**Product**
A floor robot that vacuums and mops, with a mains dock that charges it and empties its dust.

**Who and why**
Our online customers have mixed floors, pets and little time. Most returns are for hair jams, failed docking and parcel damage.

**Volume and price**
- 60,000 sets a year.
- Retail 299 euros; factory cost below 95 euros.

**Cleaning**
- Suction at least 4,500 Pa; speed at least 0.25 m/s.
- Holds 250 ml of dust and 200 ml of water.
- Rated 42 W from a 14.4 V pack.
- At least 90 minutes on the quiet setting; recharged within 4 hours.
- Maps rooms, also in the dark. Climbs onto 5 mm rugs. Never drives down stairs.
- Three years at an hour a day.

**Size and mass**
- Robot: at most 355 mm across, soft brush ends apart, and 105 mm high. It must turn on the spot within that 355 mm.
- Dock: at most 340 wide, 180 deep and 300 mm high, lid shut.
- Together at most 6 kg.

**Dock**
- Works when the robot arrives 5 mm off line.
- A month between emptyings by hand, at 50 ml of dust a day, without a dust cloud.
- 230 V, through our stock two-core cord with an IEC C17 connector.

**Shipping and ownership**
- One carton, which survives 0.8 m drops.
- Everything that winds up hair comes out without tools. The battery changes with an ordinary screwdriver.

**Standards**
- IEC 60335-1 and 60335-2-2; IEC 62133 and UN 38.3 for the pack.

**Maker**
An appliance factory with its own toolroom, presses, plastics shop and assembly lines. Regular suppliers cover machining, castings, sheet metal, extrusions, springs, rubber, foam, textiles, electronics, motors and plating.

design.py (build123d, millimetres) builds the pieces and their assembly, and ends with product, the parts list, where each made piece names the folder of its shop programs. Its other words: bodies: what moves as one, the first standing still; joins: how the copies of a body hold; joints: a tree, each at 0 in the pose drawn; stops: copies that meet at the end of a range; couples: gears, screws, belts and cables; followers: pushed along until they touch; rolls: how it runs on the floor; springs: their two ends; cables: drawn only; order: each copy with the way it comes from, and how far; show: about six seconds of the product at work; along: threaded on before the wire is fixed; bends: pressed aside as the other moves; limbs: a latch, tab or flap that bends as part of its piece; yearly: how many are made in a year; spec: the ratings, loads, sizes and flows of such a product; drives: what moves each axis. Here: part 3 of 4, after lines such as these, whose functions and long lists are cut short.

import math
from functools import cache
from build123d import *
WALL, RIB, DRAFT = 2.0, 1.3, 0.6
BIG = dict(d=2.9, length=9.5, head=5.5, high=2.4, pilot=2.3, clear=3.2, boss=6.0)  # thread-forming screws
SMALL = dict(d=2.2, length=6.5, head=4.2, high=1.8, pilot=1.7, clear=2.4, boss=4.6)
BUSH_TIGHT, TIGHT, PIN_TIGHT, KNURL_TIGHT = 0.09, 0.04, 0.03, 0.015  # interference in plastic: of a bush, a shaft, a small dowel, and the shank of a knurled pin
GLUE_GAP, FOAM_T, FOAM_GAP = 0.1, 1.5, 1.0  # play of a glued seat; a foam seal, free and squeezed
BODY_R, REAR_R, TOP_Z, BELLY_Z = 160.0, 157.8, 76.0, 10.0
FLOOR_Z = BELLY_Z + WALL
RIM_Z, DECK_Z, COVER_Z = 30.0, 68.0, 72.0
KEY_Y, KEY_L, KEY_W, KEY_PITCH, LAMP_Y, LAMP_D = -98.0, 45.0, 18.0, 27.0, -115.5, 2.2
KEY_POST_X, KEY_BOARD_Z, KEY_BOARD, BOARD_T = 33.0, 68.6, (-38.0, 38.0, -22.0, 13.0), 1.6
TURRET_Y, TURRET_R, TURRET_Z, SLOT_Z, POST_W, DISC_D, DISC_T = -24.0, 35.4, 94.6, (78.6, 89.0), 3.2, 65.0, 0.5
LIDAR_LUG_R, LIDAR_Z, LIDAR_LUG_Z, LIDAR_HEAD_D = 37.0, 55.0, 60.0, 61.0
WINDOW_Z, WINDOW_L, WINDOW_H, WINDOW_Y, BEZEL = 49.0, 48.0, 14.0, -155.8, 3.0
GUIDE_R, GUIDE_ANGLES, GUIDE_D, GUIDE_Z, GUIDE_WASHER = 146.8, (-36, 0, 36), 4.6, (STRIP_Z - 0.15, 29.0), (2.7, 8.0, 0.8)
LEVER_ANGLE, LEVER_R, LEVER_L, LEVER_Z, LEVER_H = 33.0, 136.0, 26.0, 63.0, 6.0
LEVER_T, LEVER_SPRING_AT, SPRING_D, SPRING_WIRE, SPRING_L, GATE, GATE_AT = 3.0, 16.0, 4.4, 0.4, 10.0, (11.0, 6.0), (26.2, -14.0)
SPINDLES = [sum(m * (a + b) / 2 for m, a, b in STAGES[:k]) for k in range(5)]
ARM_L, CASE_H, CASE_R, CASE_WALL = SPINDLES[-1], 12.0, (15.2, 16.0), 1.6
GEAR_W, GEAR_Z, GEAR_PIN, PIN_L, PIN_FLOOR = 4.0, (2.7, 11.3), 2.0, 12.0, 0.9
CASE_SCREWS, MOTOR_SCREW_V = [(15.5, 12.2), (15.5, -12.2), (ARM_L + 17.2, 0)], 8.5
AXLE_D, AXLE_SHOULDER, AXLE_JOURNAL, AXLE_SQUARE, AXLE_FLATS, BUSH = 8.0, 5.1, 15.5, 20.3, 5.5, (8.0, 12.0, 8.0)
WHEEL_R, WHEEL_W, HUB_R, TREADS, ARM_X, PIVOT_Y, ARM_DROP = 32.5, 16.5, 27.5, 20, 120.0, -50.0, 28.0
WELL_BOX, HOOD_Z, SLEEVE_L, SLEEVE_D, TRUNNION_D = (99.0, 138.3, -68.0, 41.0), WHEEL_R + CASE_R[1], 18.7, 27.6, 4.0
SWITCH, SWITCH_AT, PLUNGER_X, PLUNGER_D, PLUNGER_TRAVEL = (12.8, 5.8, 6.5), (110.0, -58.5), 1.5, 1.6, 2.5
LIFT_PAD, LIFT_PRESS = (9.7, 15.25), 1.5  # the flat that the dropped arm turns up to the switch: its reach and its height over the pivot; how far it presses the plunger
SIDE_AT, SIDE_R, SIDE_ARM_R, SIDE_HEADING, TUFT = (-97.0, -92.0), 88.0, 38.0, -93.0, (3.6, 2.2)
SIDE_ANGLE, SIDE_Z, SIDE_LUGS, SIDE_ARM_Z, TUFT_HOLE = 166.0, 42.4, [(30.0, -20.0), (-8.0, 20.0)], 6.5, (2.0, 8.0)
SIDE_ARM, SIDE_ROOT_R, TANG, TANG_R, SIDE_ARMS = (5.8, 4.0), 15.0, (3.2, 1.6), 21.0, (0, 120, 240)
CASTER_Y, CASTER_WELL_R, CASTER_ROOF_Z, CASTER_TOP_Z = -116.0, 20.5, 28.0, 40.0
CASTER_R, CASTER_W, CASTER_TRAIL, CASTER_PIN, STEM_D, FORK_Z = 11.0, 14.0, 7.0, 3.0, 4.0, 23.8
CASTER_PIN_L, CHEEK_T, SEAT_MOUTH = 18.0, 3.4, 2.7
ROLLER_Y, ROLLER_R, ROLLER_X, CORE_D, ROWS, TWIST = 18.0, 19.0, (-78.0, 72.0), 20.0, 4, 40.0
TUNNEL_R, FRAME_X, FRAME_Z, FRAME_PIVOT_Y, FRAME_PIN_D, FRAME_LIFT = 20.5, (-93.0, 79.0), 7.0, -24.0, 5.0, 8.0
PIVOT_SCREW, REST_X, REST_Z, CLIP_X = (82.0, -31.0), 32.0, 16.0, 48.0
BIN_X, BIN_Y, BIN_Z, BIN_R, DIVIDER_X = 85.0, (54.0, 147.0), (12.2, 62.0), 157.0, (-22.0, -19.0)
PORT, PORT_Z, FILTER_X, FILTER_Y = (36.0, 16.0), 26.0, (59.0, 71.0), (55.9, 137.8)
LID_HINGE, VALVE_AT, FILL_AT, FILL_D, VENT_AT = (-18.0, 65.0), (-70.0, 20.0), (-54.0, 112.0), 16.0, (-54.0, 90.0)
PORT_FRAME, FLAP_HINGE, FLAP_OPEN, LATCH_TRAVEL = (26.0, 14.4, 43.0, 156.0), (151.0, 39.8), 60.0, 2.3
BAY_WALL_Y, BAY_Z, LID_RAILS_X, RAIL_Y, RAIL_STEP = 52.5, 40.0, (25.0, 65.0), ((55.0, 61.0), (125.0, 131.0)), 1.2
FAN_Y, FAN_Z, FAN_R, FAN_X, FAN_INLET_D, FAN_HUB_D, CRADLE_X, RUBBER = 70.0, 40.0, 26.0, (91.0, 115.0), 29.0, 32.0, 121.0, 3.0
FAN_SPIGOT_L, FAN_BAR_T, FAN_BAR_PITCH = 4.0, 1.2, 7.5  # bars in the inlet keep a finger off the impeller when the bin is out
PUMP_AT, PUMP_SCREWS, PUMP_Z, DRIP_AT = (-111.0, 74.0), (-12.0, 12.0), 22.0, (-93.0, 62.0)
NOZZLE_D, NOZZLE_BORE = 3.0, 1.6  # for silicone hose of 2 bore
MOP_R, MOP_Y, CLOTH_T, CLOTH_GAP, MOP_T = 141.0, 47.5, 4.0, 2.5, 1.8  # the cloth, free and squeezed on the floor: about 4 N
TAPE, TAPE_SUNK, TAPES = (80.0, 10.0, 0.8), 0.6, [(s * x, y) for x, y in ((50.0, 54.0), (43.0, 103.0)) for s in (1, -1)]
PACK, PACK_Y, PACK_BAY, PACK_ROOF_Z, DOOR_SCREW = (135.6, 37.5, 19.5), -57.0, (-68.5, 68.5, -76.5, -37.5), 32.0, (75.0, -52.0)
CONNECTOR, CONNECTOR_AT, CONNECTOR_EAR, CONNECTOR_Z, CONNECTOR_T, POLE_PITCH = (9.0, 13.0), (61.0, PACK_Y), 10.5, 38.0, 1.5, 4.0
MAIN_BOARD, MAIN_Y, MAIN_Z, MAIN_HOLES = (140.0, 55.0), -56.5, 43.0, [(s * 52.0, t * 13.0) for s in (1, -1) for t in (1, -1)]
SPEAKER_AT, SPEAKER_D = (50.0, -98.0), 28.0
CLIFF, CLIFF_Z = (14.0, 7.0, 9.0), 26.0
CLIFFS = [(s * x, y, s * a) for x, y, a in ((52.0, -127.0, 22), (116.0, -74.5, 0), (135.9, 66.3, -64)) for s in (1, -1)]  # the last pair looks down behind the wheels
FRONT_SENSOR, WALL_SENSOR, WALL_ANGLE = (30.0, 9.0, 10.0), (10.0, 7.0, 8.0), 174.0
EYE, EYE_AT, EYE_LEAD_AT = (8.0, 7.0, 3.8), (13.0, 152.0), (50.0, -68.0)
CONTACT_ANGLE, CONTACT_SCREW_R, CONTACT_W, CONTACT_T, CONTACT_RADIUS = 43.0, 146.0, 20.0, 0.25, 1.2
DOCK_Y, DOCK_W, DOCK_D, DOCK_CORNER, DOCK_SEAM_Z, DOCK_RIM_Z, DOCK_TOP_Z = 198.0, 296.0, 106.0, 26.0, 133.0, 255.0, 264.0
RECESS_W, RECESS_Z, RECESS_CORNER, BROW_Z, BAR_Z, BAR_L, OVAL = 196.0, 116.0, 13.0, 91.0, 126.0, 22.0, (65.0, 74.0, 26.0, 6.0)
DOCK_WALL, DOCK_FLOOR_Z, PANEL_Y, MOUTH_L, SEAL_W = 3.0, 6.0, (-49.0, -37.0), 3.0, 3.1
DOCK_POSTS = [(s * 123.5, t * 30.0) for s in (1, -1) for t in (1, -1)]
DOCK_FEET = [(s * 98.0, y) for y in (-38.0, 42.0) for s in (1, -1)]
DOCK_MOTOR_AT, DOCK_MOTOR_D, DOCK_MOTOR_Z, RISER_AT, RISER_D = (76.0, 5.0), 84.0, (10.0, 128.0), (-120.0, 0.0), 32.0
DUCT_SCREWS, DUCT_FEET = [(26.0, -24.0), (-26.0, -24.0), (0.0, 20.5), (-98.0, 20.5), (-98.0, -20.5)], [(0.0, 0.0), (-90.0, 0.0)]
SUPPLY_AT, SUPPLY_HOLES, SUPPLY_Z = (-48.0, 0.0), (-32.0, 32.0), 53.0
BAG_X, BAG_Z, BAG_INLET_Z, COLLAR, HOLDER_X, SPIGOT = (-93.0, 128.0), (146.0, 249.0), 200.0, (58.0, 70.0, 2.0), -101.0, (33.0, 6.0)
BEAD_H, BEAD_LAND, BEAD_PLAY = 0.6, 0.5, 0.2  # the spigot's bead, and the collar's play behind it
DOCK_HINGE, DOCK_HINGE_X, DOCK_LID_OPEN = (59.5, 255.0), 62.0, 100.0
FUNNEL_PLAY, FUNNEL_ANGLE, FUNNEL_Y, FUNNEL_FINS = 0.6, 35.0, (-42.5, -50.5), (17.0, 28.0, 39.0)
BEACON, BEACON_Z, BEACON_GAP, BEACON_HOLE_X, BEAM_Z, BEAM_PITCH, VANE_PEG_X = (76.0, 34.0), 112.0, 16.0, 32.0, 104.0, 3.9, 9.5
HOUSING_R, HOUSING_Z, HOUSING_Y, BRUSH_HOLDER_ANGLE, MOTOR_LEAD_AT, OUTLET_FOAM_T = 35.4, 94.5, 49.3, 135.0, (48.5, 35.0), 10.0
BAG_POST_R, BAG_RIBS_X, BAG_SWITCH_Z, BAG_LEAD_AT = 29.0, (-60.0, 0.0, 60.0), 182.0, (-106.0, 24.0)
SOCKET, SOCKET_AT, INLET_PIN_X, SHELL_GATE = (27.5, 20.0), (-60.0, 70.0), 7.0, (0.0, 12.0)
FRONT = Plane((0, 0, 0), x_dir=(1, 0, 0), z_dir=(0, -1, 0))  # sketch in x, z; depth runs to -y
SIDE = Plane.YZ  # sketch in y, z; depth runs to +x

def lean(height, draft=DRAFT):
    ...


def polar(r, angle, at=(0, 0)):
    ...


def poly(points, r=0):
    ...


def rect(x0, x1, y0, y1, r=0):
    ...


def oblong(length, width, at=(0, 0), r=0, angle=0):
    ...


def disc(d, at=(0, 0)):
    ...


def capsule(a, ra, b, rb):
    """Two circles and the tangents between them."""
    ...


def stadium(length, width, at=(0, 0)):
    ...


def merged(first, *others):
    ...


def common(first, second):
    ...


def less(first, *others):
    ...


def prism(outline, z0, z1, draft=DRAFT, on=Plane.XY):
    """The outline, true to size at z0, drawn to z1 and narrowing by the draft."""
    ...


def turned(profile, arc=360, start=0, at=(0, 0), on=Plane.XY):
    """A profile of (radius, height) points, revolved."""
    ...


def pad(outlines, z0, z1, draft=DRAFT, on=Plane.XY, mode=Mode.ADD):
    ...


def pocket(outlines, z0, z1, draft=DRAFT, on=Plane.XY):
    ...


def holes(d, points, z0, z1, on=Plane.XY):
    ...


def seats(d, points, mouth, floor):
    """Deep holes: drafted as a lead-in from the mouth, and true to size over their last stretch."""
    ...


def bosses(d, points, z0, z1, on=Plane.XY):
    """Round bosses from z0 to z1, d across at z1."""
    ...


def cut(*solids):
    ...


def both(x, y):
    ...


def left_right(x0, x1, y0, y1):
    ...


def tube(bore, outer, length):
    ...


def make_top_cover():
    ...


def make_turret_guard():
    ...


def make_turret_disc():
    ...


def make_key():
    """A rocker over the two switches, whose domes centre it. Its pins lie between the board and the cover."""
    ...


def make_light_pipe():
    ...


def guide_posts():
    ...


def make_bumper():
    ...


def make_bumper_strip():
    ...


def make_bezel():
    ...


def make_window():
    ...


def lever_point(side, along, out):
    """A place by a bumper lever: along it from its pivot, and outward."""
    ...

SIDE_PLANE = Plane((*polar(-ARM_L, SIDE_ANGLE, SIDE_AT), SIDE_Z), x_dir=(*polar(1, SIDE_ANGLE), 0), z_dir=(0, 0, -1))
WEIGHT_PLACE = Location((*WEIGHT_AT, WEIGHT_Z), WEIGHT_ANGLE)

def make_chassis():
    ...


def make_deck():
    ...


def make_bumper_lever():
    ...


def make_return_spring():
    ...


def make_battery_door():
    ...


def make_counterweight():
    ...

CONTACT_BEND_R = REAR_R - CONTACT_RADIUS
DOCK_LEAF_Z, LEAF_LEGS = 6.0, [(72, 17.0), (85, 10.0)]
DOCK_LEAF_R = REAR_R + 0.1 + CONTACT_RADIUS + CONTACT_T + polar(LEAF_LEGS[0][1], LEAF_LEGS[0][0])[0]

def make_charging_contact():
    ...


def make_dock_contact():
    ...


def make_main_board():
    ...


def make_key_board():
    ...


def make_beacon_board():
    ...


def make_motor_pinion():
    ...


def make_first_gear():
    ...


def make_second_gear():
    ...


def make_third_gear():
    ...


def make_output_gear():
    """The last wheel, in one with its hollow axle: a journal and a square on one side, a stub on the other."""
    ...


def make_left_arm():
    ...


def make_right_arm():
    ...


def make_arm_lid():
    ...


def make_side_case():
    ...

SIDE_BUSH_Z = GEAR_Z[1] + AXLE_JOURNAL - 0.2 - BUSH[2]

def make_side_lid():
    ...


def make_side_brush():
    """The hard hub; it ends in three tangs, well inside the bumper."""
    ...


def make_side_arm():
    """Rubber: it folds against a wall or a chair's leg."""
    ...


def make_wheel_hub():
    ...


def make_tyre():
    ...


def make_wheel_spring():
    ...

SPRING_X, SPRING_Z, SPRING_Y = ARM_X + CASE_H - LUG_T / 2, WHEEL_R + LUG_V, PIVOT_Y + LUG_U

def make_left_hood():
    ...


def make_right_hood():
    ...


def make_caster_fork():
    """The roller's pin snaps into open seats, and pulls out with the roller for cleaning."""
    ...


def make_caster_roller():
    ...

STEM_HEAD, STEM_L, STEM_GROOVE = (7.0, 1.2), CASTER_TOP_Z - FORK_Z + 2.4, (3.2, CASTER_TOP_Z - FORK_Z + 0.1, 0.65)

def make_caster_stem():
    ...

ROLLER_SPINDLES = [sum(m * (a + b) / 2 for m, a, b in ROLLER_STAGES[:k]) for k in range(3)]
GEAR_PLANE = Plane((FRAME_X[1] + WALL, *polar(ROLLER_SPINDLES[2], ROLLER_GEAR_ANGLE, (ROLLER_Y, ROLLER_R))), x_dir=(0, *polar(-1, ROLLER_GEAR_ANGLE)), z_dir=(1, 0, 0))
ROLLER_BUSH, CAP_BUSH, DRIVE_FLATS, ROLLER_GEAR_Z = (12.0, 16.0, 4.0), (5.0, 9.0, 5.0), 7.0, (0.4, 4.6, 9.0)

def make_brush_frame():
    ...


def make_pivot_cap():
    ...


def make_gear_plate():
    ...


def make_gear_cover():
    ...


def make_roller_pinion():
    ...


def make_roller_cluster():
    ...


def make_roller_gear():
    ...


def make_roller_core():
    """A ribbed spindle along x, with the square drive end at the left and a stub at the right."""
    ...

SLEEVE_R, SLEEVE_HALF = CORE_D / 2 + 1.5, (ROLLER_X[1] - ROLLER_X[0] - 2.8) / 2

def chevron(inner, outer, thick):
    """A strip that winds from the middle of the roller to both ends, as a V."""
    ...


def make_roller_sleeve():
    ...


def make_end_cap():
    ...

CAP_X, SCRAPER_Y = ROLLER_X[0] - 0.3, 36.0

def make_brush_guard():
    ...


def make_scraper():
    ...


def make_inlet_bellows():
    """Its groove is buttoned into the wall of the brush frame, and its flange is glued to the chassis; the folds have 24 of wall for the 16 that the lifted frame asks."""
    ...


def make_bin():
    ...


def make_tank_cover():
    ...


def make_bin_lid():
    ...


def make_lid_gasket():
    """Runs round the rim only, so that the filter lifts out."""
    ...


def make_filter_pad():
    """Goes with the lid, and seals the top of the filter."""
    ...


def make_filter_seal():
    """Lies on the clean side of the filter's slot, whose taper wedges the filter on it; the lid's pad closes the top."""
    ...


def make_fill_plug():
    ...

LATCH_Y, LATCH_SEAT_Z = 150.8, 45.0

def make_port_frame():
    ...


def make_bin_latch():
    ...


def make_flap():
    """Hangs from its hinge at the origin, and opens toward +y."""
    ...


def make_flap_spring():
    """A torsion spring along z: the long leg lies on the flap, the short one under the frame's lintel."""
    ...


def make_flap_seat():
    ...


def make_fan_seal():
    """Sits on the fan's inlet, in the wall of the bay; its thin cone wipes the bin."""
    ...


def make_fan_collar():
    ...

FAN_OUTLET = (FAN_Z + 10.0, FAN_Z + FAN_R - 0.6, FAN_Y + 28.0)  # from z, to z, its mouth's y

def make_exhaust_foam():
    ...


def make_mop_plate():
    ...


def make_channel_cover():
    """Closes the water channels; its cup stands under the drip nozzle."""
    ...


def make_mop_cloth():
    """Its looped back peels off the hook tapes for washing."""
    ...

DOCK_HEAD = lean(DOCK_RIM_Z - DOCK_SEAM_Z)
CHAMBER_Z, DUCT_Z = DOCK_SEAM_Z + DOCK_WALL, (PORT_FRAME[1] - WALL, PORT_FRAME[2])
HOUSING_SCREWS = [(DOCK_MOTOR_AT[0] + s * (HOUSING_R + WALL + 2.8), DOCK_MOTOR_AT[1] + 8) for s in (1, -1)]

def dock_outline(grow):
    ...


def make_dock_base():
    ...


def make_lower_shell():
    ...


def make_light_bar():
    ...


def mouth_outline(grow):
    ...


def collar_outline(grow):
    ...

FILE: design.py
def make_dock_panel():
    front, back, half = -PANEL_Y[0], -PANEL_Y[1], RECESS_W / 2
    x, z, length, width = OVAL
    with BuildPart() as panel:
        pad([rect(-half - 5, half + 5, DOCK_FLOOR_Z, RECESS_Z + 4), *left_right(70, 90, RECESS_Z, DOCK_SEAM_Z - 0.05)], front, front - WALL, 0, FRONT)
        pad(rect(-half + 1, half - 1, DOCK_FLOOR_Z + 0.05, BROW_Z + WALL), front - WALL, back - WALL, 1, FRONT)
        pocket(rect(-half + 3, half - 3, DOCK_FLOOR_Z + WALL, BROW_Z), front, back, 1, FRONT)
        pad(common(disc(600, (0, PANEL_Y[0] + 298.9)), rect(-40, 40, -60, PANEL_Y[0])), BROW_Z + 0.5, RECESS_Z + 3, 0)  # crown over the beacons
        pocket([stadium(length, width, p) for p in both(x, z)], back, back - 0.8, 0, FRONT)
        pad(collar_outline(SEAL_W), back, back + MOUTH_L, DRAFT, FRONT)
        pocket(collar_outline(0), back + MOUTH_L, back - WALL, 0, FRONT)
        throat, (start, tip) = PORT_FRAME[0] + FUNNEL_PLAY, FUNNEL_Y
        flare = lean(tip - start, FUNNEL_ANGLE)
        fins = [poly([(s * x, y) for x, y in ((throat, PANEL_Y[1] + 0.5), (throat + 0.06, start), (throat + flare, tip), (throat + flare + 2, tip), (throat + flare + 5, PANEL_Y[1] + 0.5))]) for s in (1, -1)]
        for z in FUNNEL_FINS:  # catch the robot's port 6 to either side, and lead it on to the seal
            add([prism(fin, z - 2, z + 2, 0) & prism(oblong(99, 1.6, (0, z)), back - 0.5, 1 - tip, DRAFT, FRONT) for fin in fins])
        bosses(SMALL["boss"], both(BEACON_HOLE_X, BEAM_Z), front - WALL, front - WALL - BEACON_GAP, FRONT)
        pocket([disc(SMALL["pilot"] + 0.06, p) for p in both(BEACON_HOLE_X, BEAM_Z)], front - WALL - BEACON_GAP, front - WALL - 6, DRAFT, FRONT)
    return panel.part


def make_beacon_vanes():
    """Opaque, on the board's face: two vanes cut the three lamps' light into a left, a middle and a right beam, which share 5 degrees either side of the dock's axis."""
    low = BEACON_Z - BEACON[1] / 2 - BEAM_Z
    with BuildPart() as vanes:
        pad(less(rect(-VANE_PEG_X - 2.5, VANE_PEG_X + 2.5, low, 4.5, 1), *[oblong(2.1 + 1.2 * abs(k), 5.4, (k * (BEAM_PITCH + 0.6), 0)) for k in (-1, 0, 1)]), 0, 1.5, 0)
        pad([rect(x - 0.7, x + 0.7, low + 0.2, 4.3) for x, _ in both(BEAM_PITCH / 2, 0)], 1.5, BEACON_GAP - 0.3)
        pad([disc(SMALL["clear"] + 2 * TIGHT, p) for p in both(VANE_PEG_X, 0)], 0, -BOARD_T - 0.8, 0)
    return vanes.part


def make_dock_seal():
    """Soft enough for the robot's wheels to squeeze it by a third."""
    with BuildPart() as seal:
        pad(less(collar_outline(SEAL_W), collar_outline(0)), 0, 2 * FOAM_T, 0)
    return seal.part


def make_duct_seal():
    with BuildPart() as seal:
        pad(less(mouth_outline(SEAL_W), mouth_outline(0)), 0, FOAM_T, 0)
    return seal.part


def duct_outline(inset, mouth=0):
    half, front = PORT_FRAME[0] - 1.2 - inset, PANEL_Y[1] + WALL + FOAM_GAP - mouth
    return poly([(half, front), (half, 19 - inset), (inset - 139, 19 - inset), (inset - 139, inset - 19), (-half, inset - 19), (-half, front)])


def make_dock_duct():
    low, top = DUCT_Z
    with BuildPart() as duct:
        pad(duct_outline(0), top, low)
        pad([disc(BIG["boss"] + 0.3, p) for p in DUCT_SCREWS], top, top - 10)
        pocket(duct_outline(WALL, 3), top, low + WALL)
        seats(BIG["pilot"] - 0.1, DUCT_SCREWS, top, top - 10)
        holes(BIG["clear"], DUCT_FEET, low, low + WALL)
    return duct.part


SUPPLY_POSTS = [(SUPPLY_AT[0] + x, SUPPLY_AT[1]) for x in SUPPLY_HOLES]


def make_duct_cover():
    low = DUCT_Z[1]
    with BuildPart() as cover:
        pad([duct_outline(0), *[disc(7.4, p) for p in DUCT_SCREWS]], low, low + WALL, 0)
        bosses(RISER_D + 4, [RISER_AT], low + WALL, low + 10)
        bosses(BIG["boss"], SUPPLY_POSTS, low + WALL, SUPPLY_Z)
        pocket(disc(RISER_D + 0.2, RISER_AT), low + 10, low + WALL)
        holes(RISER_D - 3, [RISER_AT], low, low + WALL)
        seats(BIG["pilot"] - 0.1, SUPPLY_POSTS, SUPPLY_Z, low + 1.2)
        holes(BIG["clear"], DUCT_SCREWS, low, low + WALL)
    return cover.part


RISER_L = CHAMBER_Z + 1.5 - DUCT_Z[1] - WALL


def make_riser():
    return tube(RISER_D - 3, RISER_D, RISER_L)


def hinge_holes(x0, x1, d):
    for s in (1, -1):
        holes(d, [DOCK_HINGE], s * x0, s * x1, SIDE)


def holder_outline(grow):
    return oblong(RISER_D + 6 + 2 * grow, RISER_D + 10 + 2 * grow, RISER_AT)


def bag_posts(at=(0, 0)):
    return [at, *[polar(BAG_POST_R, a, at) for a in range(0, 360, 60)]]


def make_upper_shell():
    rear, (y, z) = DOCK_D / 2 + DOCK_HEAD, DOCK_HINGE
    grille = [disc(5, polar(r, 360 * k / n, DOCK_MOTOR_AT)) for r, n in ((7.5, 6), (15, 12), (22.5, 18)) for k in range(n)]
    with BuildPart() as shell:
        pad(dock_outline(DOCK_HEAD), DOCK_RIM_Z, DOCK_SEAM_Z)
        chamfer(shell.faces().sort_by(Axis.Z)[0].edges(), 0.5)
        pocket(dock_outline(DOCK_HEAD - DOCK_WALL), DOCK_RIM_Z, CHAMBER_Z)
        pad(common(less(dock_outline(-DOCK_WALL - 0.2), dock_outline(-DOCK_WALL - 1.7)), rect(-160, 160, -44, 60)), DOCK_SEAM_Z, DOCK_SEAM_Z - 2.5, 0)  # locates it in the lower shell
        pad(left_right(70, 90, PANEL_Y[0] + WALL + 0.1, PANEL_Y[0] + WALL + 1.6), DOCK_SEAM_Z, DOCK_SEAM_Z - 3, 0)  # backs the panel
        pad(disc(4, SHELL_GATE), DOCK_SEAM_Z, DOCK_SEAM_Z - 3, 0)  # stub of the sprue
        pad(less(disc(73.2, DOCK_MOTOR_AT), disc(70.2, DOCK_MOTOR_AT)), DOCK_SEAM_Z, DOCK_SEAM_Z - 2.5, 0)
        pad(less(disc(73, DOCK_MOTOR_AT), disc(69.9, DOCK_MOTOR_AT)), CHAMBER_Z, CHAMBER_Z + 3.5)
        pad([*[disc(3, p) for p in bag_posts(DOCK_MOTOR_AT)], *[oblong(115, 1.6, (-28, k)) for k in (-28, 0, 28)]], CHAMBER_Z, BAG_Z[0])  # hold the bag off the floor and the filter
        pad([rect(x - 1, x + 1, *sorted((s * 45.3, s * (DOCK_D / 2 - 1.5)))) for x in BAG_RIBS_X for s in (1, -1)], CHAMBER_Z, CHAMBER_Z + 50, 0.5)  # and off the walls
        pad(left_right(DOCK_HINGE_X - 2, DOCK_HINGE_X + 2, rear - 1, y + 7.5), z, z - 4.5)
        pad(left_right(DOCK_HINGE_X - 2, DOCK_HINGE_X + 2, y - 2.8, y + 7.5), z, z + 2.3, 0)  # the open lid lies on these
        hinge_holes(DOCK_HINGE_X - 3, DOCK_HINGE_X + 3, 2.5 - KNURL_TIGHT)
        pocket(holder_outline(0.3), CHAMBER_Z, CHAMBER_Z - FOAM_GAP, 0)
        pocket([*grille, disc(RISER_D + 0.2, RISER_AT), disc(2.2, BAG_LEAD_AT), *[disc(BIG["clear"], p) for p in DOCK_POSTS]], DOCK_SEAM_Z, CHAMBER_Z, 0)
    return shell.part


def make_dock_lid():
    waist, low, (y, z) = DOCK_TOP_Z - 3, DOCK_RIM_Z + 1, DOCK_HINGE
    with BuildPart() as lid:
        pad(dock_outline(3), waist, DOCK_TOP_Z, 2)
        fillet(lid.faces().sort_by(Axis.Z)[-1].edges(), 1.8)
        pad(dock_outline(3), waist, low, 16)
        pocket(dock_outline(-1.2), low, DOCK_TOP_Z - DOCK_WALL, 1)
        pad([oblong(1.4, DOCK_D - 1.6, (x, 0)) for x in range(-90, 91, 60)], DOCK_TOP_Z - DOCK_WALL, low + 1)
        pad([oblong(1.4, 2 * (DOCK_D / 2 + DOCK_HEAD - DOCK_WALL - 0.4), (x, 0)) for x in range(-90, 91, 60)], low + 1, DOCK_RIM_Z - 4)  # prop the chamber's walls against the suction
        pad(left_right(DOCK_HINGE_X + 2.2, DOCK_HINGE_X + 6.2, y - 3.2, y + 3.2), waist, z - 3.2)
        pad(left_right(DOCK_HINGE_X + 2.4, DOCK_HINGE_X + 6, y - 6, y), waist, low + 1)
        hinge_holes(DOCK_HINGE_X + 1, DOCK_HINGE_X + 7, 2.62)
    return lid.part


def make_dock_lid_seal():
    with BuildPart() as seal:
        pad(less(dock_outline(0.9), dock_outline(-2.6)), 0, FOAM_T, 0)
    return seal.part


def make_bag_holder():
    """Leads the riser to the spigot; the rubber ring of the bag's collar snaps over its bead."""
    x, r, top = HOLDER_X, SPIGOT[0] / 2, BAG_INLET_Z + 22
    shoulder = x + COLLAR[2] + BEAD_PLAY
    bead = [(r, shoulder), (r + BEAD_H, shoulder), (r + BEAD_H, shoulder + BEAD_LAND)]
    posts = [p for p in DOCK_POSTS if p[0] < 0]
    with BuildPart() as holder:
        pad(holder_outline(0), CHAMBER_Z, top)
        add(turned([(0, x - 1.5), (r + 2, x - 1.5), (r + 2, x), (r, x), *bead, (r - 0.7, x + SPIGOT[1]), (0, x + SPIGOT[1])], at=(0, BAG_INLET_Z), on=SIDE))
        pad([capsule(p, 4.5, (p[0], p[1] * 0.6), 4.5) for p in posts], CHAMBER_Z, CHAMBER_Z + WALL, 0)
        pocket(holder_outline(-WALL), CHAMBER_Z, top - WALL)
        holes(RISER_D - 3, [(0, BAG_INLET_Z)], x - 4, x + SPIGOT[1], SIDE)
        holes(BIG["clear"], posts, CHAMBER_Z, CHAMBER_Z + WALL)
    return holder.part


def make_holder_seal():
    with BuildPart() as seal:
        pad(less(holder_outline(0), disc(RISER_D - 0.6, RISER_AT)), 0, FOAM_T, 0)
    return seal.part


def make_motor_cup():
    with BuildPart() as cup:
        add(turned([(22, 0), (33, 0), (33, 14), (29.7, 14), (29.7, 4), (22, 4)]))
    return cup.part


def make_motor_seal():
    return tube(52, 70, 7)


def make_motor_filter():
    with BuildPart() as foam:
        with BuildSketch():
            Circle(35.2)
            with Locations(*bag_posts()):
                Circle(2, mode=Mode.SUBTRACT)
        extrude(amount=4)
    return foam.part


def housing_outline(r, mouth=0):
    x, y = DOCK_MOTOR_AT
    return merged(common(disc(2 * r, DOCK_MOTOR_AT), rect(x - r, x + r, y - r, y)), rect(x - r, x + r, y, HOUSING_Y + mouth))


def housing_notch():
    """The way out for the motor's leads."""
    return oblong(8, 4.8, (DOCK_MOTOR_AT[0] - HOUSING_R - 1, MOTOR_LEAD_AT[1]))


def make_motor_housing():
    """Shuts the motor's exhaust off from the electrics, and turns it through the outlet foam to the rear vents."""
    low, outer = DOCK_FLOOR_Z, HOUSING_R + WALL + lean(HOUSING_Z - DOCK_FLOOR_Z)
    with BuildPart() as housing:
        pad(housing_outline(outer), low, HOUSING_Z)
        bosses(BIG["boss"], HOUSING_SCREWS, low, low + 10)
        pocket(housing_outline(outer - WALL, 3), low, HOUSING_Z - WALL)
        pocket(housing_notch(), low, low + 5, 2)
        pocket(merged(disc(61, DOCK_MOTOR_AT), oblong(18, 11, polar(33.6, BRUSH_HOLDER_ANGLE, DOCK_MOTOR_AT), angle=BRUSH_HOLDER_ANGLE)), HOUSING_Z - WALL, HOUSING_Z, 0)
        seats(BIG["pilot"] - 0.1, HOUSING_SCREWS, low, low + 8.6)
    return housing.part


def make_outlet_foam():
    with BuildPart() as foam:
        with BuildSketch():
            RectangleRounded(2 * HOUSING_R + 2.2, HOUSING_Z - WALL - DOCK_FLOOR_Z, 1)
        extrude(amount=OUTLET_FOAM_T)
    return foam.part


# ---------------------------------------------------------------- bought parts unless noted

def pan_screw(d, length, head, high, point=0.25, **_):
    with BuildPart() as screw:
        add(turned([(0, -length), (d / 2 - min(point, 0.4 * d), -length), (d / 2, point - length), (d / 2, 0), (head / 2, 0), (head / 2, 0.5 * high), (head / 3, high), (0, high)]))
        pocket([oblong(head / 2, head / 8, angle=a) for a in (0, 90)], high, 0.4 * high, 0)
    return screw.part


def dowel(d, length):
    with BuildPart() as pin:
        pad(disc(d), 0, length, 0)
        chamfer(pin.edges().filter_by(GeomType.CIRCLE), 0.2)
    return pin.part


def sintered_bush(bore, outer, length):
    with BuildPart() as bush:
        pad(less(disc(outer), disc(bore)), 0, length, 0)
        chamfer(bush.edges().filter_by(GeomType.CIRCLE), 0.3)
    return bush.part


def make_stem_clip():
    with BuildPart() as clip:
        pad(less(disc(7), disc(STEM_GROOVE[0]), rect(0, 4, -1.35, 1.35)), 0, 0.6, 0)
    return clip.part


def make_foot():
    with BuildPart() as foot:
        add(turned([(0, -3), (4.2, -3), (5, 0), (0, 0)]))
    return foot.part


# Can motors, face at z = 0: can, its length, boss, shaft, shaft's end, screws from the axis, their thread
WHEEL_MOTOR = dict(d=24.4, length=30.8, boss=6.2, shaft=2.0, end=9.0, screws=MOTOR_SCREW_V, thread=2.0)
SIDE_MOTOR = dict(WHEEL_MOTOR, d=32.0, length=19.5)
ROLLER_MOTOR = dict(d=27.7, length=37.8, boss=10.0, shaft=2.3, end=12.0, screws=8.0, thread=2.5)


def can_motor(d, length, boss, shaft, screws, thread, **_):
    add(turned([(0, -length - 2), (boss / 2, -length - 2), (boss / 2, -length), (d / 2 - 0.5, -length), (d / 2 - 0.5, 3 - length), (d / 2, 3 - length), (d / 2, -0.8), (d / 2 - 0.8, 0),
                (boss / 2, 0), (boss / 2, 1.6), (shaft / 2 + 0.02, 1.6), (shaft / 2 + 0.02, -12), (0, -12)]))
    pad([oblong(0.5, 2.6, p) for p in both(d / 3, 0)], -length, -length - 3, 0)  # terminals
    holes(thread, [(0, screws), (0, -screws)], -4.5, 0)


def motor_shaft(shaft, end, **_):
    with BuildPart() as rotor:
        pad(disc(shaft), -11.9, end, 0)
    return rotor.part


def make_wheel_motor():
    tail = -WHEEL_MOTOR["length"]
    with BuildPart() as motor:
        can_motor(**WHEEL_MOTOR)
        pad(disc(22), tail - 1, tail - 2.2, 0)  # Hall board
        pad(disc(13), tail - 2.2, tail - 5.5, 0)  # cap over the magnet ring
        pad(oblong(10, 3.5, (0, 0)), tail - 5.5, tail - 7, 0)  # socket
    return motor.part


def make_side_motor():
    with BuildPart() as motor:
        can_motor(**SIDE_MOTOR)
    return motor.part


def make_roller_motor():
    with BuildPart() as motor:
        can_motor(**ROLLER_MOTOR)
    return motor.part


LIDAR_MOTOR_AT, LIDAR_HEAD_Z = (-46.0, 12.0), (72.5, 91.5)


def make_lidar_base():
    lugs = [polar(LIDAR_LUG_R, a) for a in range(45, 360, 90)]
    with BuildPart() as base:
        pad(disc(63), LIDAR_Z, LIDAR_HEAD_Z[0] - 0.5, 0)
        pad(capsule((0, 0), 22, LIDAR_MOTOR_AT, 13), LIDAR_Z, LIDAR_LUG_Z + 4, 0)  # cover of the belt
        pad(disc(24.4, LIDAR_MOTOR_AT), LIDAR_Z, LIDAR_Z - 12.3, 0)
        pad([capsule((x * 0.8, y * 0.8), 3.6, (x, y), 3.6) for x, y in lugs], LIDAR_LUG_Z, LIDAR_LUG_Z + WALL, 0)
        holes(SMALL["clear"], lugs, LIDAR_LUG_Z, LIDAR_LUG_Z + WALL)
        holes(30.1, [(0, 0)], LIDAR_LUG_Z, LIDAR_HEAD_Z[0])
    return base.part


def make_lidar_head():
    """The dark drum that shows between the guard's posts; laser and lens look out of its back."""
    low, high = LIDAR_HEAD_Z
    with BuildPart() as head:
        pad(disc(LIDAR_HEAD_D), low, high, 0)
        fillet(head.faces().sort_by(Axis.Z)[-1].edges(), 1.5)
        pad(disc(30), low, LIDAR_LUG_Z + 0.05, 0)
        for x, d in ((13, 6.5), (-13, 9)):
            holes(d, [(x, sum(SLOT_Z) / 2)], -22, -LIDAR_HEAD_D, FRONT)
    return head.part


def make_fan_housing():
    """Along z, from the scroll's inlet face; x is the product's y."""
    width, (low, high, mouth) = FAN_X[1] - FAN_X[0], (FAN_OUTLET[0] - FAN_Z, FAN_OUTLET[1] - FAN_Z, FAN_OUTLET[2] - FAN_Y)
    with BuildPart() as housing:
        pad([disc(2 * FAN_R), rect(0, mouth, low, high)], 0, width, 0)
        pad(disc(FAN_INLET_D), 0, -FAN_SPIGOT_L, 0)
        pad(disc(FAN_HUB_D), width, width + 11, 0)
        pocket([disc(2 * FAN_R - 3), rect(0, mouth, low + 1.5, high - 1.5)], 1.5, width - 1.5, 0)
        holes(FAN_INLET_D - 3, [(0, 0)], -FAN_SPIGOT_L, 1.5)
        pad([common(oblong(FAN_BAR_T, FAN_INLET_D, (k * FAN_BAR_PITCH, 0)), disc(FAN_INLET_D - 1)) for k in (-1, 0, 1)], 0, -FAN_SPIGOT_L, 0)  # finger guard
        holes(4.04, [(0, 0)], width - 1.5, width + 8)
    return housing.part


def impeller(r, eye, z0, z1, shaft, end):
    """Nine backward vanes on a disc at z1."""
    way = math.copysign(1, z1 - z0)
    with BuildPart() as wheel:
        pad(disc(2 * r), z1, z1 + 1.5 * way, 0)
        pad([capsule(polar(eye, a), 0.5, polar(r - 0.8, a - 50), 0.5) for a in range(0, 360, 40)], z1, z0, 0)
        pad(disc(shaft), z1, end, 0)
    return wheel.part


def make_fan_impeller():
    return impeller(FAN_R - 4, 10, 2.5, 12, 4, FAN_X[1] - FAN_X[0] + 7.9)


PUMP_PORTS, PUMP_TOP = [(4.0, -3.0), (-4.0, -12.0)], PUMP_Z + 18


def make_pump():
    with BuildPart() as pump:
        pad(rect(-8.5, 8.5, -16, 4, 2), PUMP_Z - 4.5, PUMP_Z + 12.5, 0)
        pad(disc(15.5, (0, PUMP_Z + 4)), -4, -24, 0, FRONT)
        pad(stadium(31, 7), PUMP_Z, PUMP_Z + WALL, 0)
        holes(BIG["clear"], [(x, 0) for x in PUMP_SCREWS], PUMP_Z, PUMP_Z + WALL)
        pad([disc(NOZZLE_D, p) for p in PUMP_PORTS], PUMP_Z + 12.5, PUMP_TOP, 0)
        holes(NOZZLE_BORE, PUMP_PORTS, PUMP_Z + 8, PUMP_TOP)
        pocket(capsule(PUMP_PORTS[0], 2, PUMP_PORTS[1], 2), PUMP_Z + 6, PUMP_Z + 9, 0)
    return pump.part


ELBOW_Y = BAY_WALL_Y - 5.3


def make_water_elbow():
    """Sits by its groove in the bay's wall; its spigot opens the tank's valve."""
    with BuildPart() as elbow:
        add(turned([(0, 0), (2.6, 0), (2.6, 4), (4.5, 4), (4.5, 5.2), (3, 5.2), (3, 7.9), (4.5, 7.9), (4.5, 8.7), (1.95, 8.7), (1.95, 16.6), (1.3, 17.5), (0, 17.5)], on=Plane((0, ELBOW_Y - 2.6, 0), z_dir=(0, 1, 0))))
        pad(disc(NOZZLE_D, (ELBOW_Y, 0)), 0, -9, 0, SIDE)
        holes(NOZZLE_BORE, [(ELBOW_Y, 0)], 0.8, -9, SIDE)
        holes(1.7, [(0, 0)], 0.9 - ELBOW_Y, -70, FRONT)
    return elbow.part


def make_tank_valve():
    """Its lips shut when the bin is drawn out; here the spigot holds them open."""
    with BuildPart() as valve:
        add(turned([(1.7, -0.65), (5, -0.65), (5, 0), (3.7, 0), (3.7, 1.9), (4.5, 1.9), (3.2, 3.6), (2.8, 7), (1.7, 7)]))
    return valve.part


def make_hepa_filter():
    (x0, x1), (y0, y1), low, top = FILTER_X, FILTER_Y, BIN_Z[0] + 1.8, BIN_Z[1]
    pleats = [(x0 + 1.5 + k % 2 * (x1 - x0 - 3), y0 + 3 + k * (y1 - y0 - 6) / 24) for k in range(25)]
    with BuildPart() as hepa:
        pad(rect(x0, x1, y0, y1), top, low)
        pocket(rect(x0, x1, y0 + 4, y1 - 4), low + 3.5, top - 3, 0)
        pad(poly([(x - 0.9, y) for x, y in pleats] + [(x + 0.9, y) for x, y in pleats[::-1]]), low + 3, top - 3, 0)
        pad(oblong(20, 22, (x0, (y0 + y1) / 2), 3), top - 2.5, top - 1, 0)  # tab to lift it by
    return hepa.part


def make_battery_pack():
    length, width, high = PACK
    with BuildPart() as pack:
        pad(oblong(width, high, (0, high / 2), 8), -length / 2, length / 2, 0, SIDE)
    return pack.part


def make_pack_connector():
    """Its three leaves press on the pads at one end of the pack, so the pack comes out with its door alone."""
    with BuildPart() as connector:
        pad(oblong(*CONNECTOR), PACK_ROOF_Z, CONNECTOR_Z + CONNECTOR_T, 0)
        pad(oblong(5, 2 * CONNECTOR_EAR + 5, r=2.4), CONNECTOR_Z, CONNECTOR_Z + CONNECTOR_T, 0)
        holes(SMALL["clear"], [(0, s * CONNECTOR_EAR) for s in (1, -1)], CONNECTOR_Z, CONNECTOR_Z + CONNECTOR_T)
        pad([oblong(5, 2, (0, k * POLE_PITCH)) for k in (-1, 0, 1)], PACK_ROOF_Z, FLOOR_Z + PACK[2], 0)
    return connector.part


def make_speaker():
    r = SPEAKER_D / 2
    with BuildPart() as speaker:
        add(turned([(0, 1), (4, 1.8), (r - 2, 0.6), (r - 2, 0), (r, 0), (r, 1.1), (11, 3.1), (6.75, 3.1), (6.75, 5), (0, 5)]))
    return speaker.part


def infrared_pair(length, width, high):
    """A sensor's housing, with emitter and receiver looking down -z."""
    with BuildPart() as sensor:
        pad(oblong(length, width), 0, high, 0)
        holes(min(4.2, length / 3), both(length / 4.5, 0), 0, 1.5)
    return sensor.part


def make_bumper_gate():
    with BuildPart() as gate:
        pad(oblong(*GATE), LEVER_Z - 4, DECK_Z + WALL, 0)
        pad(oblong(GATE[0] + 4, GATE[1]), DECK_Z + WALL, DECK_Z + WALL + 1, 0)
        pocket(oblong(5.4, GATE[1]), LEVER_Z - 4, LEVER_Z + 3.6, 0)
    return gate.part


def make_dock_eye():
    """A coded-infrared receiver at the foot of a short tube, looking along +y."""
    with BuildPart() as eye:
        pad(oblong(*EYE[:2]), 0, EYE[2], 0)
        holes(2.6, [(0, EYE[2] / 2)], -EYE[1] / 2, 1.5 - EYE[1] / 2, FRONT)
    return eye.part


PLUNGER_Z = WHEEL_R + LIFT_PAD[1] - lean(CASE_H + ARM_X - SWITCH_AT[0] - PLUNGER_X) - LIFT_PRESS - HOOD_Z - WALL  # its free tip, from the switch's foot


def make_lift_switch():
    """Stands on the hood, plunger down, and trips 1 into its travel."""
    with BuildPart() as switch:
        pad(oblong(*SWITCH[:2]), 0, SWITCH[2], 0)
        holes(PLUNGER_D + 0.1, [(PLUNGER_X, 0)], 0, PLUNGER_TRAVEL + 2.1)
        pad([oblong(1.2, 0.5, (x, 0)) for x in (-5.08, 0, 5.08)], SWITCH[2], SWITCH[2] + 3.5, 0)
    return switch.part


def make_lift_plunger():
    with BuildPart() as plunger:
        pad(disc(PLUNGER_D, (PLUNGER_X, 0)), PLUNGER_Z, 2, 0)
        fillet(plunger.faces().sort_by(Axis.Z)[0].edges(), 0.6)
    return plunger.part


def make_bag_switch():
    """Along z, with its plunger held in by the bag's collar."""
    with BuildPart() as switch:
        pad(oblong(*SWITCH[:2]), 0, -SWITCH[2], 0)
        pad(disc(PLUNGER_D), 0, 1.5, 0)
    return switch.part


def make_hook_tape():
    with BuildPart() as tape:
        pad(oblong(*TAPE[:2]), 0, -TAPE[2], 0)
    return tape.part


def make_side_tuft():
    """A flat bundle of bristles that droops from its socket to the floor."""
    high, low = SIDE_ARM_Z + TUFT[1] / 2, SIDE_ARM_Z - TUFT[1] / 2
    with BuildPart() as tuft:
        pad(poly([(SIDE_ARM_R + 0.05, low), (SIDE_R, 0.1), (SIDE_R, 1.1), (SIDE_ARM_R + 0.05, high)]), -TUFT[0] / 2, TUFT[0] / 2, 0, FRONT)
        pad(disc(TUFT_HOLE[0] - 0.06, (0, SIDE_ARM_Z)), SIDE_ARM_R + 0.1, SIDE_ARM_R - TUFT_HOLE[1] + 0.5, 0, SIDE)
    return tuft.part


def make_bristle_row():
    with BuildPart() as row:
        add(chevron(SLEEVE_R, ROLLER_R, 2.4))
    return row.part


def make_dock_motor():
    """A through-flow vacuum motor, inlet up: fan casing, then a frame whose windows let the air out."""
    low, top = DOCK_MOTOR_Z
    with BuildPart() as motor:
        add(turned([(0, low), (30, low), (30, 95), (DOCK_MOTOR_D / 2 - 2, 95), (DOCK_MOTOR_D / 2, 97), (DOCK_MOTOR_D / 2, top - 4), (DOCK_MOTOR_D / 2 - 4, top), (0, top)]))
        cut(turned([(20, 60), (28, 60), (28, 97), (DOCK_MOTOR_D / 2 - 2, 98), (DOCK_MOTOR_D / 2 - 2, top - 4), (DOCK_MOTOR_D / 2 - 5, top - 1.5), (16, top - 1.5), (16, top), (0, top), (0, 108), (20, 108)]))
        pocket([oblong(12, 22, polar(27, a), angle=a) for a in range(0, 360, 90)], 62, 88, 0)
        holes(8.04, [(0, 0)], low + 3, 108)
        holes(38.6, [(0, 0)], 39.8, 72.2)
        pad(oblong(14, 10, polar(35, BRUSH_HOLDER_ANGLE), angle=BRUSH_HOLDER_ANGLE), 30, 42, 0)  # brush holder with the terminals
    return motor.part


def make_dock_rotor():
    with BuildPart() as rotor:
        add(impeller(DOCK_MOTOR_D / 2 - 6, 15, DOCK_MOTOR_Z[1] - 3, 114, 8, DOCK_MOTOR_Z[0] + 3.1))
        pad(disc(38), 40, 72, 0)  # armature
    return rotor.part


def make_mains_module():
    with BuildPart() as module:
        pad(oblong(72, 34), 0, BOARD_T, 0)
        holes(BIG["clear"], [(x, 0) for x in SUPPLY_HOLES], 0, BOARD_T)
        pad(oblong(20, 22, (2, 3), 1), BOARD_T, 22, 0)  # transformer
        pad(oblong(12, 19, (20, -6)), BOARD_T, 17, 0)  # relay
        pad([disc(12, (-17, 8)), disc(8, (19, 11))], BOARD_T, 20, 0)  # capacitors
        pad([oblong(8, 4, (-14, -4)), oblong(16, 7, (-18, -12))], BOARD_T, 9.5, 0)  # fuse and terminals
    return module.part


def make_mains_inlet():
    """IEC 60320 C18: two blades of 2 x 4 at 14 apart."""
    with BuildPart() as inlet:
        pad(oblong(31, 24, r=2), 0, 3, 0)
        pad(oblong(SOCKET[0] - 0.4, SOCKET[1] - 0.4, r=2.3), 0, -16, 0)
        pocket(poly([(-12.3, 8.3), (12.3, 8.3), (12.3, -3.3), (7.3, -8.3), (-7.3, -8.3), (-12.3, -3.3)]), 3, -13.5, 0)
        pad([oblong(2, 4, p) for p in both(INLET_PIN_X, 2)], -14, 1.5, 0)
        pad([oblong(0.8, 6.3, p) for p in both(INLET_PIN_X, 2)], -16, -24, 0)
        for s in (1, -1):  # snaps behind the wall
            pad(poly([(s * (SOCKET[0] / 2 + x), -DOCK_WALL - z) for x, z in ((-0.5, 0.1), (0.8, 0.1), (-0.5, 7))]), -4, 4, 0, FRONT)
    return inlet.part


def make_bag_collar():
    with BuildPart() as collar:
        pad(oblong(*COLLAR[:2], (0, BAG_INLET_Z), 3), HOLDER_X, HOLDER_X + COLLAR[2], 0, SIDE)
        holes(SPIGOT[0] - BUSH_TIGHT, [(0, BAG_INLET_Z)], HOLDER_X, HOLDER_X + COLLAR[2], SIDE)
    return collar.part


def make_dust_bag():
    section, neck = lambda inset: rect(inset - 45, 45 - inset, BAG_Z[0] + inset, BAG_Z[1] - inset, 16 - inset), HOLDER_X + COLLAR[2]
    with BuildPart() as bag:
        pad(section(0), *BAG_X, 0, SIDE)
        pad(disc(RISER_D + 4, (0, BAG_INLET_Z)), neck, BAG_X[0], 0, SIDE)
        pocket(section(0.8), BAG_X[0] + 0.8, BAG_X[1] - 0.8, 0, SIDE)
        holes(RISER_D + 2.4, [(0, BAG_INLET_Z)], neck, BAG_X[0] + 1, SIDE)
    return bag.part


# ---------------------------------------------------------------- places

FLIP, ALONG_X, ALONG_Y = Rot(180, 0, 0), SIDE.location, Rot(-90, 0, 0)
ARMS = [Plane((s * ARM_X, PIVOT_Y, WHEEL_R), x_dir=(0, 1, 0), z_dir=(s, 0, 0)).location for s in (1, -1)]

TRAINS, GEARS, DOCK = [*ARMS, SIDE_PLANE.location], GEAR_PLANE.location, Pos(0, DOCK_Y)
LEVERS = [Plane((*lever_point(s, 0, 0), LEVER_Z), x_dir=(*polar(1, 90 + s * (90 + LEVER_ANGLE)), 0), z_dir=(0, 0, s)).location for s in (1, -1)]
CONTACT_ANGLES, ROLLER, FAN = (CONTACT_ANGLE, 180 - CONTACT_ANGLE), Pos(0, ROLLER_Y, ROLLER_R), Pos(FAN_X[0], FAN_Y, FAN_Z) * ALONG_X
BRUSH, FLAP, END_CAP = Location((*SIDE_AT, 0), SIDE_HEADING), Pos(0, *FLAP_HINGE), Pos(CAP_X, ROLLER_Y, ROLLER_R) * ALONG_X
BEACON_Y, WASHER_Z, GUIDE_WASHER_Z = PANEL_Y[0] + WALL + BEACON_GAP, LEVER_Z - LEVER_H / 2 - 0.95, GUIDE_Z[0] - GUIDE_WASHER[2]
SWITCHES = [Location((*p, HOOD_Z + WALL), a) for p, a in zip(both(*SWITCH_AT), (0, 180))]
BAG_SWITCH_Y = holder_outline(0).bounding_box().max.Y - lean(BAG_SWITCH_Z - CHAMBER_Z) + SWITCH[1] / 2


def down(points, z, on=Location()):
    """Places of screws that are driven down from z."""
    return [on * Pos(*p, z) for p in points]


def up(points, z, on=Location()):
    return [place * FLIP for place in down(points, z, on)]


if __name__ == "__main__":
    big, small, m2, m25 = pan_screw(**BIG, point=2.3), pan_screw(**SMALL, point=1.7), pan_screw(2, 4, 4, 1.6), pan_screw(2.5, 5, 5, 2.1)
    motor_pinion, first_gear, second_gear, third_gear, output_gear = make_motor_pinion(), make_first_gear(), make_second_gear(), make_third_gear(), make_output_gear()
    arm_lid, wheel_hub, tyre, wheel_spring, wheel_motor, wheel_shaft = make_arm_lid(), make_wheel_hub(), make_tyre(), make_wheel_spring(), make_wheel_motor(), motor_shaft(**WHEEL_MOTOR)
    lever, return_spring, gate, washer, lift_switch, pivot_cap = make_bumper_lever(), make_return_spring(), make_bumper_gate(), tube(3.2, 9, 0.8), make_lift_switch(), make_pivot_cap()
    gear_pin, trunnion, lid_pin, hinge_pin, bush = dowel(GEAR_PIN, PIN_L), dowel(TRUNNION_D, 8), dowel(2, 8), dowel(2.5, 10), sintered_bush(*BUSH)
    tuft, bristles, contact, dock_contact, foot = make_side_tuft(), make_bristle_row(), make_charging_contact(), make_dock_contact(), make_foot()
    cliff_sensor, eye, long, longest = infrared_pair(*CLIFF), make_dock_eye(), pan_screw(**BIG | {"length": 13.0}, point=2.3), pan_screw(**BIG | {"length": 22.0}, point=2.3)
    guide_washer, lift_plunger, side_arm, hook_tape = tube(*GUIDE_WASHER), make_lift_plunger(), make_side_arm(), make_hook_tape()
    assembly = Compound(children=[
        Location() * make_chassis(),  # Chassis-1
        Location() * make_deck(),  # Deck-1
        Location() * make_top_cover(),  # Top cover-1
        Pos(0, TURRET_Y) * make_turret_guard(),  # Turret guard-1
        Pos(0, TURRET_Y, TURRET_Z - DISC_T) * make_turret_disc(),  # Turret disc-1
        Pos(0, TURRET_Y) * make_lidar_base(),  # Lidar base-1
        Pos(0, TURRET_Y) * make_lidar_head(),  # Lidar head-1
        Pos(0, KEY_Y) * make_key(),  # Key-1
        Pos(0, KEY_Y, KEY_BOARD_Z - BOARD_T) * make_key_board(),  # Key board-1
        Pos(0, LAMP_Y, TOP_Z - WALL) * make_light_pipe(),  # Light pipe-1
        Location() * make_bumper(),  # Bumper-1
        Location() * make_bumper_strip(),  # Bumper strip-1
        Location() * make_bezel(),  # Bezel-1
        Location() * make_window(),  # Window-1
        *[Pos(*p, GUIDE_WASHER_Z) * guide_washer for p in guide_posts()],  # Guide washer
        *[place * lever for place in LEVERS],  # Bumper lever
        *[place * Pos(LEVER_SPRING_AT, -LEVER_T / 2 - SPRING_L) * ALONG_Y * return_spring for place in LEVERS],  # Lever spring
        *[Pos(*lever_point(s, 0, 0), WASHER_Z) * washer for s in (1, -1)],  # Lever washer
        *[Location((*lever_point(s, *GATE_AT), 0), s * LEVER_ANGLE) * gate for s in (1, -1)],  # Bumper gate
        Pos(0, MAIN_Y, MAIN_Z) * make_main_board(),  # Main board-1
        Pos(0, PACK_Y, FLOOR_Z) * make_battery_pack(),  # Battery pack-1
        Pos(*CONNECTOR_AT) * make_pack_connector(),  # Pack connector-1
        Location() * make_battery_door(),  # Battery door-1
        WEIGHT_PLACE * make_counterweight(),  # Counterweight-1
        Pos(*SPEAKER_AT, FLOOR_Z + 1) * make_speaker(),  # Speaker-1
        *[Location((x, y, CLIFF_Z), a) * cliff_sensor for x, y, a in CLIFFS],  # Cliff sensor
        Pos(0, -150, WINDOW_Z) * ALONG_Y * infrared_pair(FRONT_SENSOR[0], FRONT_SENSOR[2], FRONT_SENSOR[1]),  # Front sensor-1
        Location((*polar(REAR_R - 0.2, WALL_ANGLE), RIM_Z + WALL_SENSOR[2] / 2), WALL_ANGLE + 90) * ALONG_Y * infrared_pair(WALL_SENSOR[0], WALL_SENSOR[2], WALL_SENSOR[1]),  # Rim sensor-1
        *[Pos(*p, DECK_Z + WALL) * eye for p in both(*EYE_AT)],  # Dock eye
        *[Location((*polar(CONTACT_BEND_R, a), BELLY_Z - CONTACT_T), a) * contact for a in CONTACT_ANGLES],  # Charging contact
        ARMS[0] * make_left_arm(),  # Left arm-1
        ARMS[1] * make_right_arm(),  # Right arm-1
        *[arm * arm_lid for arm in ARMS],  # Arm lid
        *[arm * Pos(0, 0, CASE_H - 1.4) * trunnion for arm in ARMS],  # Trunnion
        *[arm * wheel_motor for arm in ARMS],  # Wheel motor
        *[arm * wheel_shaft for arm in ARMS],  # Wheel motor shaft
        *[arm * Pos(ARM_L, 0) * wheel_hub for arm in ARMS],  # Wheel hub
        *[arm * Pos(ARM_L, 0) * tyre for arm in ARMS],  # Tyre
        *[Pos(s * SPRING_X, SPRING_Y, SPRING_Z) * ALONG_Y * wheel_spring for s in (1, -1)],  # Wheel spring
        Location() * make_left_hood(),  # Left hood-1
        Location() * make_right_hood(),  # Right hood-1
        *[place * lift_switch for place in SWITCHES],  # Lift switch
        *[place * lift_plunger for place in SWITCHES],  # Lift plunger
        *[train * Pos(0, 0, GEAR_Z[0] - 0.2) * motor_pinion for train in TRAINS],  # Motor pinion
        *[train * Pos(SPINDLES[1], 0, GEAR_Z[0]) * first_gear for train in TRAINS],  # First gear
        *[train * Pos(SPINDLES[2], 0, GEAR_Z[1]) * FLIP * second_gear for train in TRAINS],  # Second gear
        *[train * Pos(SPINDLES[3], 0, GEAR_Z[0]) * third_gear for train in TRAINS],  # Third gear
        *[place * output_gear for place in down([(ARM_L, 0)], GEAR_Z[1] - GEAR_W, ARMS[0]) + down([(ARM_L, 0)], GEAR_Z[1] - GEAR_W, ARMS[1]) + up([(ARM_L, 0)], GEAR_Z[1], TRAINS[2])],  # Output gear
        *[train * Pos(ARM_L, 0, w) * bush for train, w in zip(TRAINS, (-BUSH[2], -BUSH[2], SIDE_BUSH_Z))],  # Axle bush
        *[train * Pos(u, 0, PIN_FLOOR) * gear_pin for train in TRAINS for u in SPINDLES[1:4]],  # Gear pin
        TRAINS[2] * make_side_case(),  # Side case-1
        TRAINS[2] * make_side_lid(),  # Side lid-1
        TRAINS[2] * make_side_motor(),  # Side motor-1
        TRAINS[2] * motor_shaft(**SIDE_MOTOR),  # Side motor shaft-1
        BRUSH * make_side_brush(),  # Side brush-1
        *[BRUSH * Rot(0, 0, a) * side_arm for a in SIDE_ARMS],  # Side arm
        *[BRUSH * Rot(0, 0, a) * tuft for a in SIDE_ARMS],  # Side tuft
        Pos(0, CASTER_Y) * make_caster_fork(),  # Caster fork-1
        Pos(0, CASTER_Y, FORK_Z) * make_caster_stem(),  # Caster stem-1
        Pos(0, CASTER_Y, FORK_Z + STEM_GROOVE[1]) * make_stem_clip(),  # Stem clip-1
        Pos(0, CASTER_Y + CASTER_TRAIL, CASTER_R) * ALONG_X * make_caster_roller(),  # Caster roller-1
        Pos(-CASTER_PIN_L / 2, CASTER_Y + CASTER_TRAIL, CASTER_R) * ALONG_X * dowel(CASTER_PIN, CASTER_PIN_L),  # Caster pin-1
        Location() * make_brush_frame(),  # Brush frame-1
        *[Pos(x, FRAME_PIVOT_Y, ROLLER_R) * pivot_cap for x, _ in both(*PIVOT_SCREW)],  # Pivot cap
        GEARS * make_gear_plate(),  # Gear plate-1
        GEARS * make_gear_cover(),  # Gear cover-1
        GEARS * Pos(0, 0, -WALL) * make_roller_motor(),  # Roller motor-1
        GEARS * Pos(0, 0, -WALL) * motor_shaft(**ROLLER_MOTOR),  # Roller motor shaft-1
        GEARS * Pos(0, 0, ROLLER_GEAR_Z[2] - GEAR_W - 0.2) * make_roller_pinion(),  # Roller pinion-1
        GEARS * Pos(ROLLER_SPINDLES[1], 0, ROLLER_GEAR_Z[2]) * FLIP * make_roller_cluster(),  # Roller cluster-1
        GEARS * Pos(ROLLER_SPINDLES[1], 0, PIN_FLOOR - WALL) * dowel(3, PIN_L),  # Cluster pin-1
        GEARS * Pos(ROLLER_SPINDLES[2], 0) * make_roller_gear(),  # Roller gear-1
        GEARS * Pos(ROLLER_SPINDLES[2], 0, -ROLLER_BUSH[2]) * sintered_bush(*ROLLER_BUSH),  # Roller bush-1
        ROLLER * make_roller_core(),  # Roller core-1
        ROLLER * Pos(ROLLER_X[0] + SLEEVE_HALF, 0) * ALONG_X * make_roller_sleeve(),  # Roller sleeve-1
        *[ROLLER * Pos(ROLLER_X[0] + SLEEVE_HALF, 0) * ALONG_X * Rot(0, 0, 360 * (k + 0.5) / ROWS) * bristles for k in range(ROWS)],  # Bristle row
        END_CAP * make_end_cap(),  # End cap-1
        END_CAP * Pos(0, 0, -CAP_BUSH[2]) * sintered_bush(*CAP_BUSH),  # Cap bush-1
        Location() * make_brush_guard(),  # Brush guard-1
        Pos(sum(ROLLER_X) / 2, SCRAPER_Y, 2.8) * ALONG_Y * make_scraper(),  # Scraper-1
        Location() * make_inlet_bellows(),  # Inlet bellows-1
        Location() * make_bin(),  # Bin-1
        Location() * make_tank_cover(),  # Tank cover-1
        Location() * make_bin_lid(),  # Bin lid-1
        *[Pos(LID_HINGE[0], y, LID_HINGE[1]) * ALONG_Y * lid_pin for y in (BIN_Y[0] - 3, BIN_Y[1] - 5)],  # Lid pin
        Pos(0, 0, BIN_Z[1]) * make_lid_gasket(),  # Lid gasket-1
        Pos(0, 0, LID_HINGE[1] - WALL - FOAM_T) * make_filter_pad(),  # Filter pad-1
        Pos(*FILL_AT, BIN_Z[1] + WALL) * make_fill_plug(),  # Fill plug-1
        Pos(VALVE_AT[0], BIN_Y[0], VALVE_AT[1]) * ALONG_Y * make_tank_valve(),  # Tank valve-1
        Pos(FILTER_X[1] + FOAM_GAP - FOAM_T, 0, BIN_Z[1]) * Rot(0, DRAFT, 0) * ALONG_X * make_filter_seal(),  # Filter seal-1
        Location() * make_hepa_filter(),  # HEPA filter-1
        Location() * make_port_frame(),  # Port frame-1
        Location() * make_bin_latch(),  # Bin latch-1
        Pos(0, LATCH_Y, LATCH_SEAT_Z) * return_spring,  # Latch spring-1
        FLAP * make_flap(),  # Flap-1
        FLAP * Pos(-25, 0) * ALONG_X * dowel(2, 50),  # Flap pin-1
        FLAP * ALONG_X * make_flap_spring(),  # Flap spring-1
        Pos(0, BIN_Y[1], PORT_Z) * ALONG_Y * make_flap_seat(),  # Flap seat-1
        FAN * make_fan_housing(),  # Fan housing-1
        FAN * make_fan_impeller(),  # Fan impeller-1
        FAN * make_fan_seal(),  # Fan seal-1
        FAN * Pos(0, 0, FAN_X[1] - FAN_X[0]) * make_fan_collar(),  # Fan collar-1
        Pos(sum(FAN_X) / 2, FAN_OUTLET[2], sum(FAN_OUTLET[:2]) / 2) * ALONG_Y * make_exhaust_foam(),  # Exhaust foam-1
        Pos(*PUMP_AT) * make_pump(),  # Pump-1
        Pos(VALVE_AT[0], 0, VALVE_AT[1]) * make_water_elbow(),  # Water elbow-1
        Location() * make_mop_plate(),  # Mop plate-1
        Location() * make_channel_cover(),  # Channel cover-1
        *[Pos(*p, CLOTH_GAP + TAPE_SUNK) * hook_tape for p in TAPES],  # Hook tape
        Location() * make_mop_cloth(),  # Mop cloth-1
        DOCK * make_dock_base(),  # Dock base-1
        *[place * foot for place in down(DOCK_FEET, DOCK_FLOOR_Z - DOCK_WALL, DOCK)],  # Dock foot
        *[Location((*polar(DOCK_LEAF_R, a), DOCK_LEAF_Z), a + 180) * dock_contact for a in CONTACT_ANGLES],  # Dock contact
        DOCK * make_lower_shell(),  # Lower shell-1
        DOCK * Pos(0, DOCK_WALL - DOCK_D / 2 - lean(DOCK_SEAM_Z - BAR_Z), BAR_Z) * FRONT.location * make_light_bar(),  # Light bar-1
        DOCK * make_dock_panel(),  # Dock panel-1
        DOCK * Pos(0, PANEL_Y[1] - MOUTH_L) * FRONT.location * make_dock_seal(),  # Dock seal-1
        DOCK * Pos(0, PANEL_Y[1] + WALL + FOAM_T) * FRONT.location * make_duct_seal(),  # Duct seal-1
        DOCK * Pos(0, BEACON_Y + BOARD_T, BEACON_Z) * FRONT.location * make_beacon_board(),  # Beacon board-1
        DOCK * Pos(0, BEACON_Y, BEAM_Z) * FRONT.location * make_beacon_vanes(),  # Beacon vanes-1
        DOCK * make_dock_duct(),  # Dock duct-1
        DOCK * make_duct_cover(),  # Duct cover-1
        DOCK * Pos(*RISER_AT, DUCT_Z[1] + WALL) * make_riser(),  # Riser-1
        DOCK * Pos(*SUPPLY_AT, SUPPLY_Z) * make_mains_module(),  # Mains module-1
        DOCK * Pos(SOCKET_AT[0], DOCK_D / 2 + lean(DOCK_SEAM_Z - SOCKET_AT[1]), SOCKET_AT[1]) * Rot(DRAFT, 0, 0) * ALONG_Y * make_mains_inlet(),  # Mains inlet-1
        DOCK * Pos(*DOCK_MOTOR_AT) * make_dock_motor(),  # Dock motor-1
        DOCK * Pos(*DOCK_MOTOR_AT) * make_dock_rotor(),  # Dock rotor-1
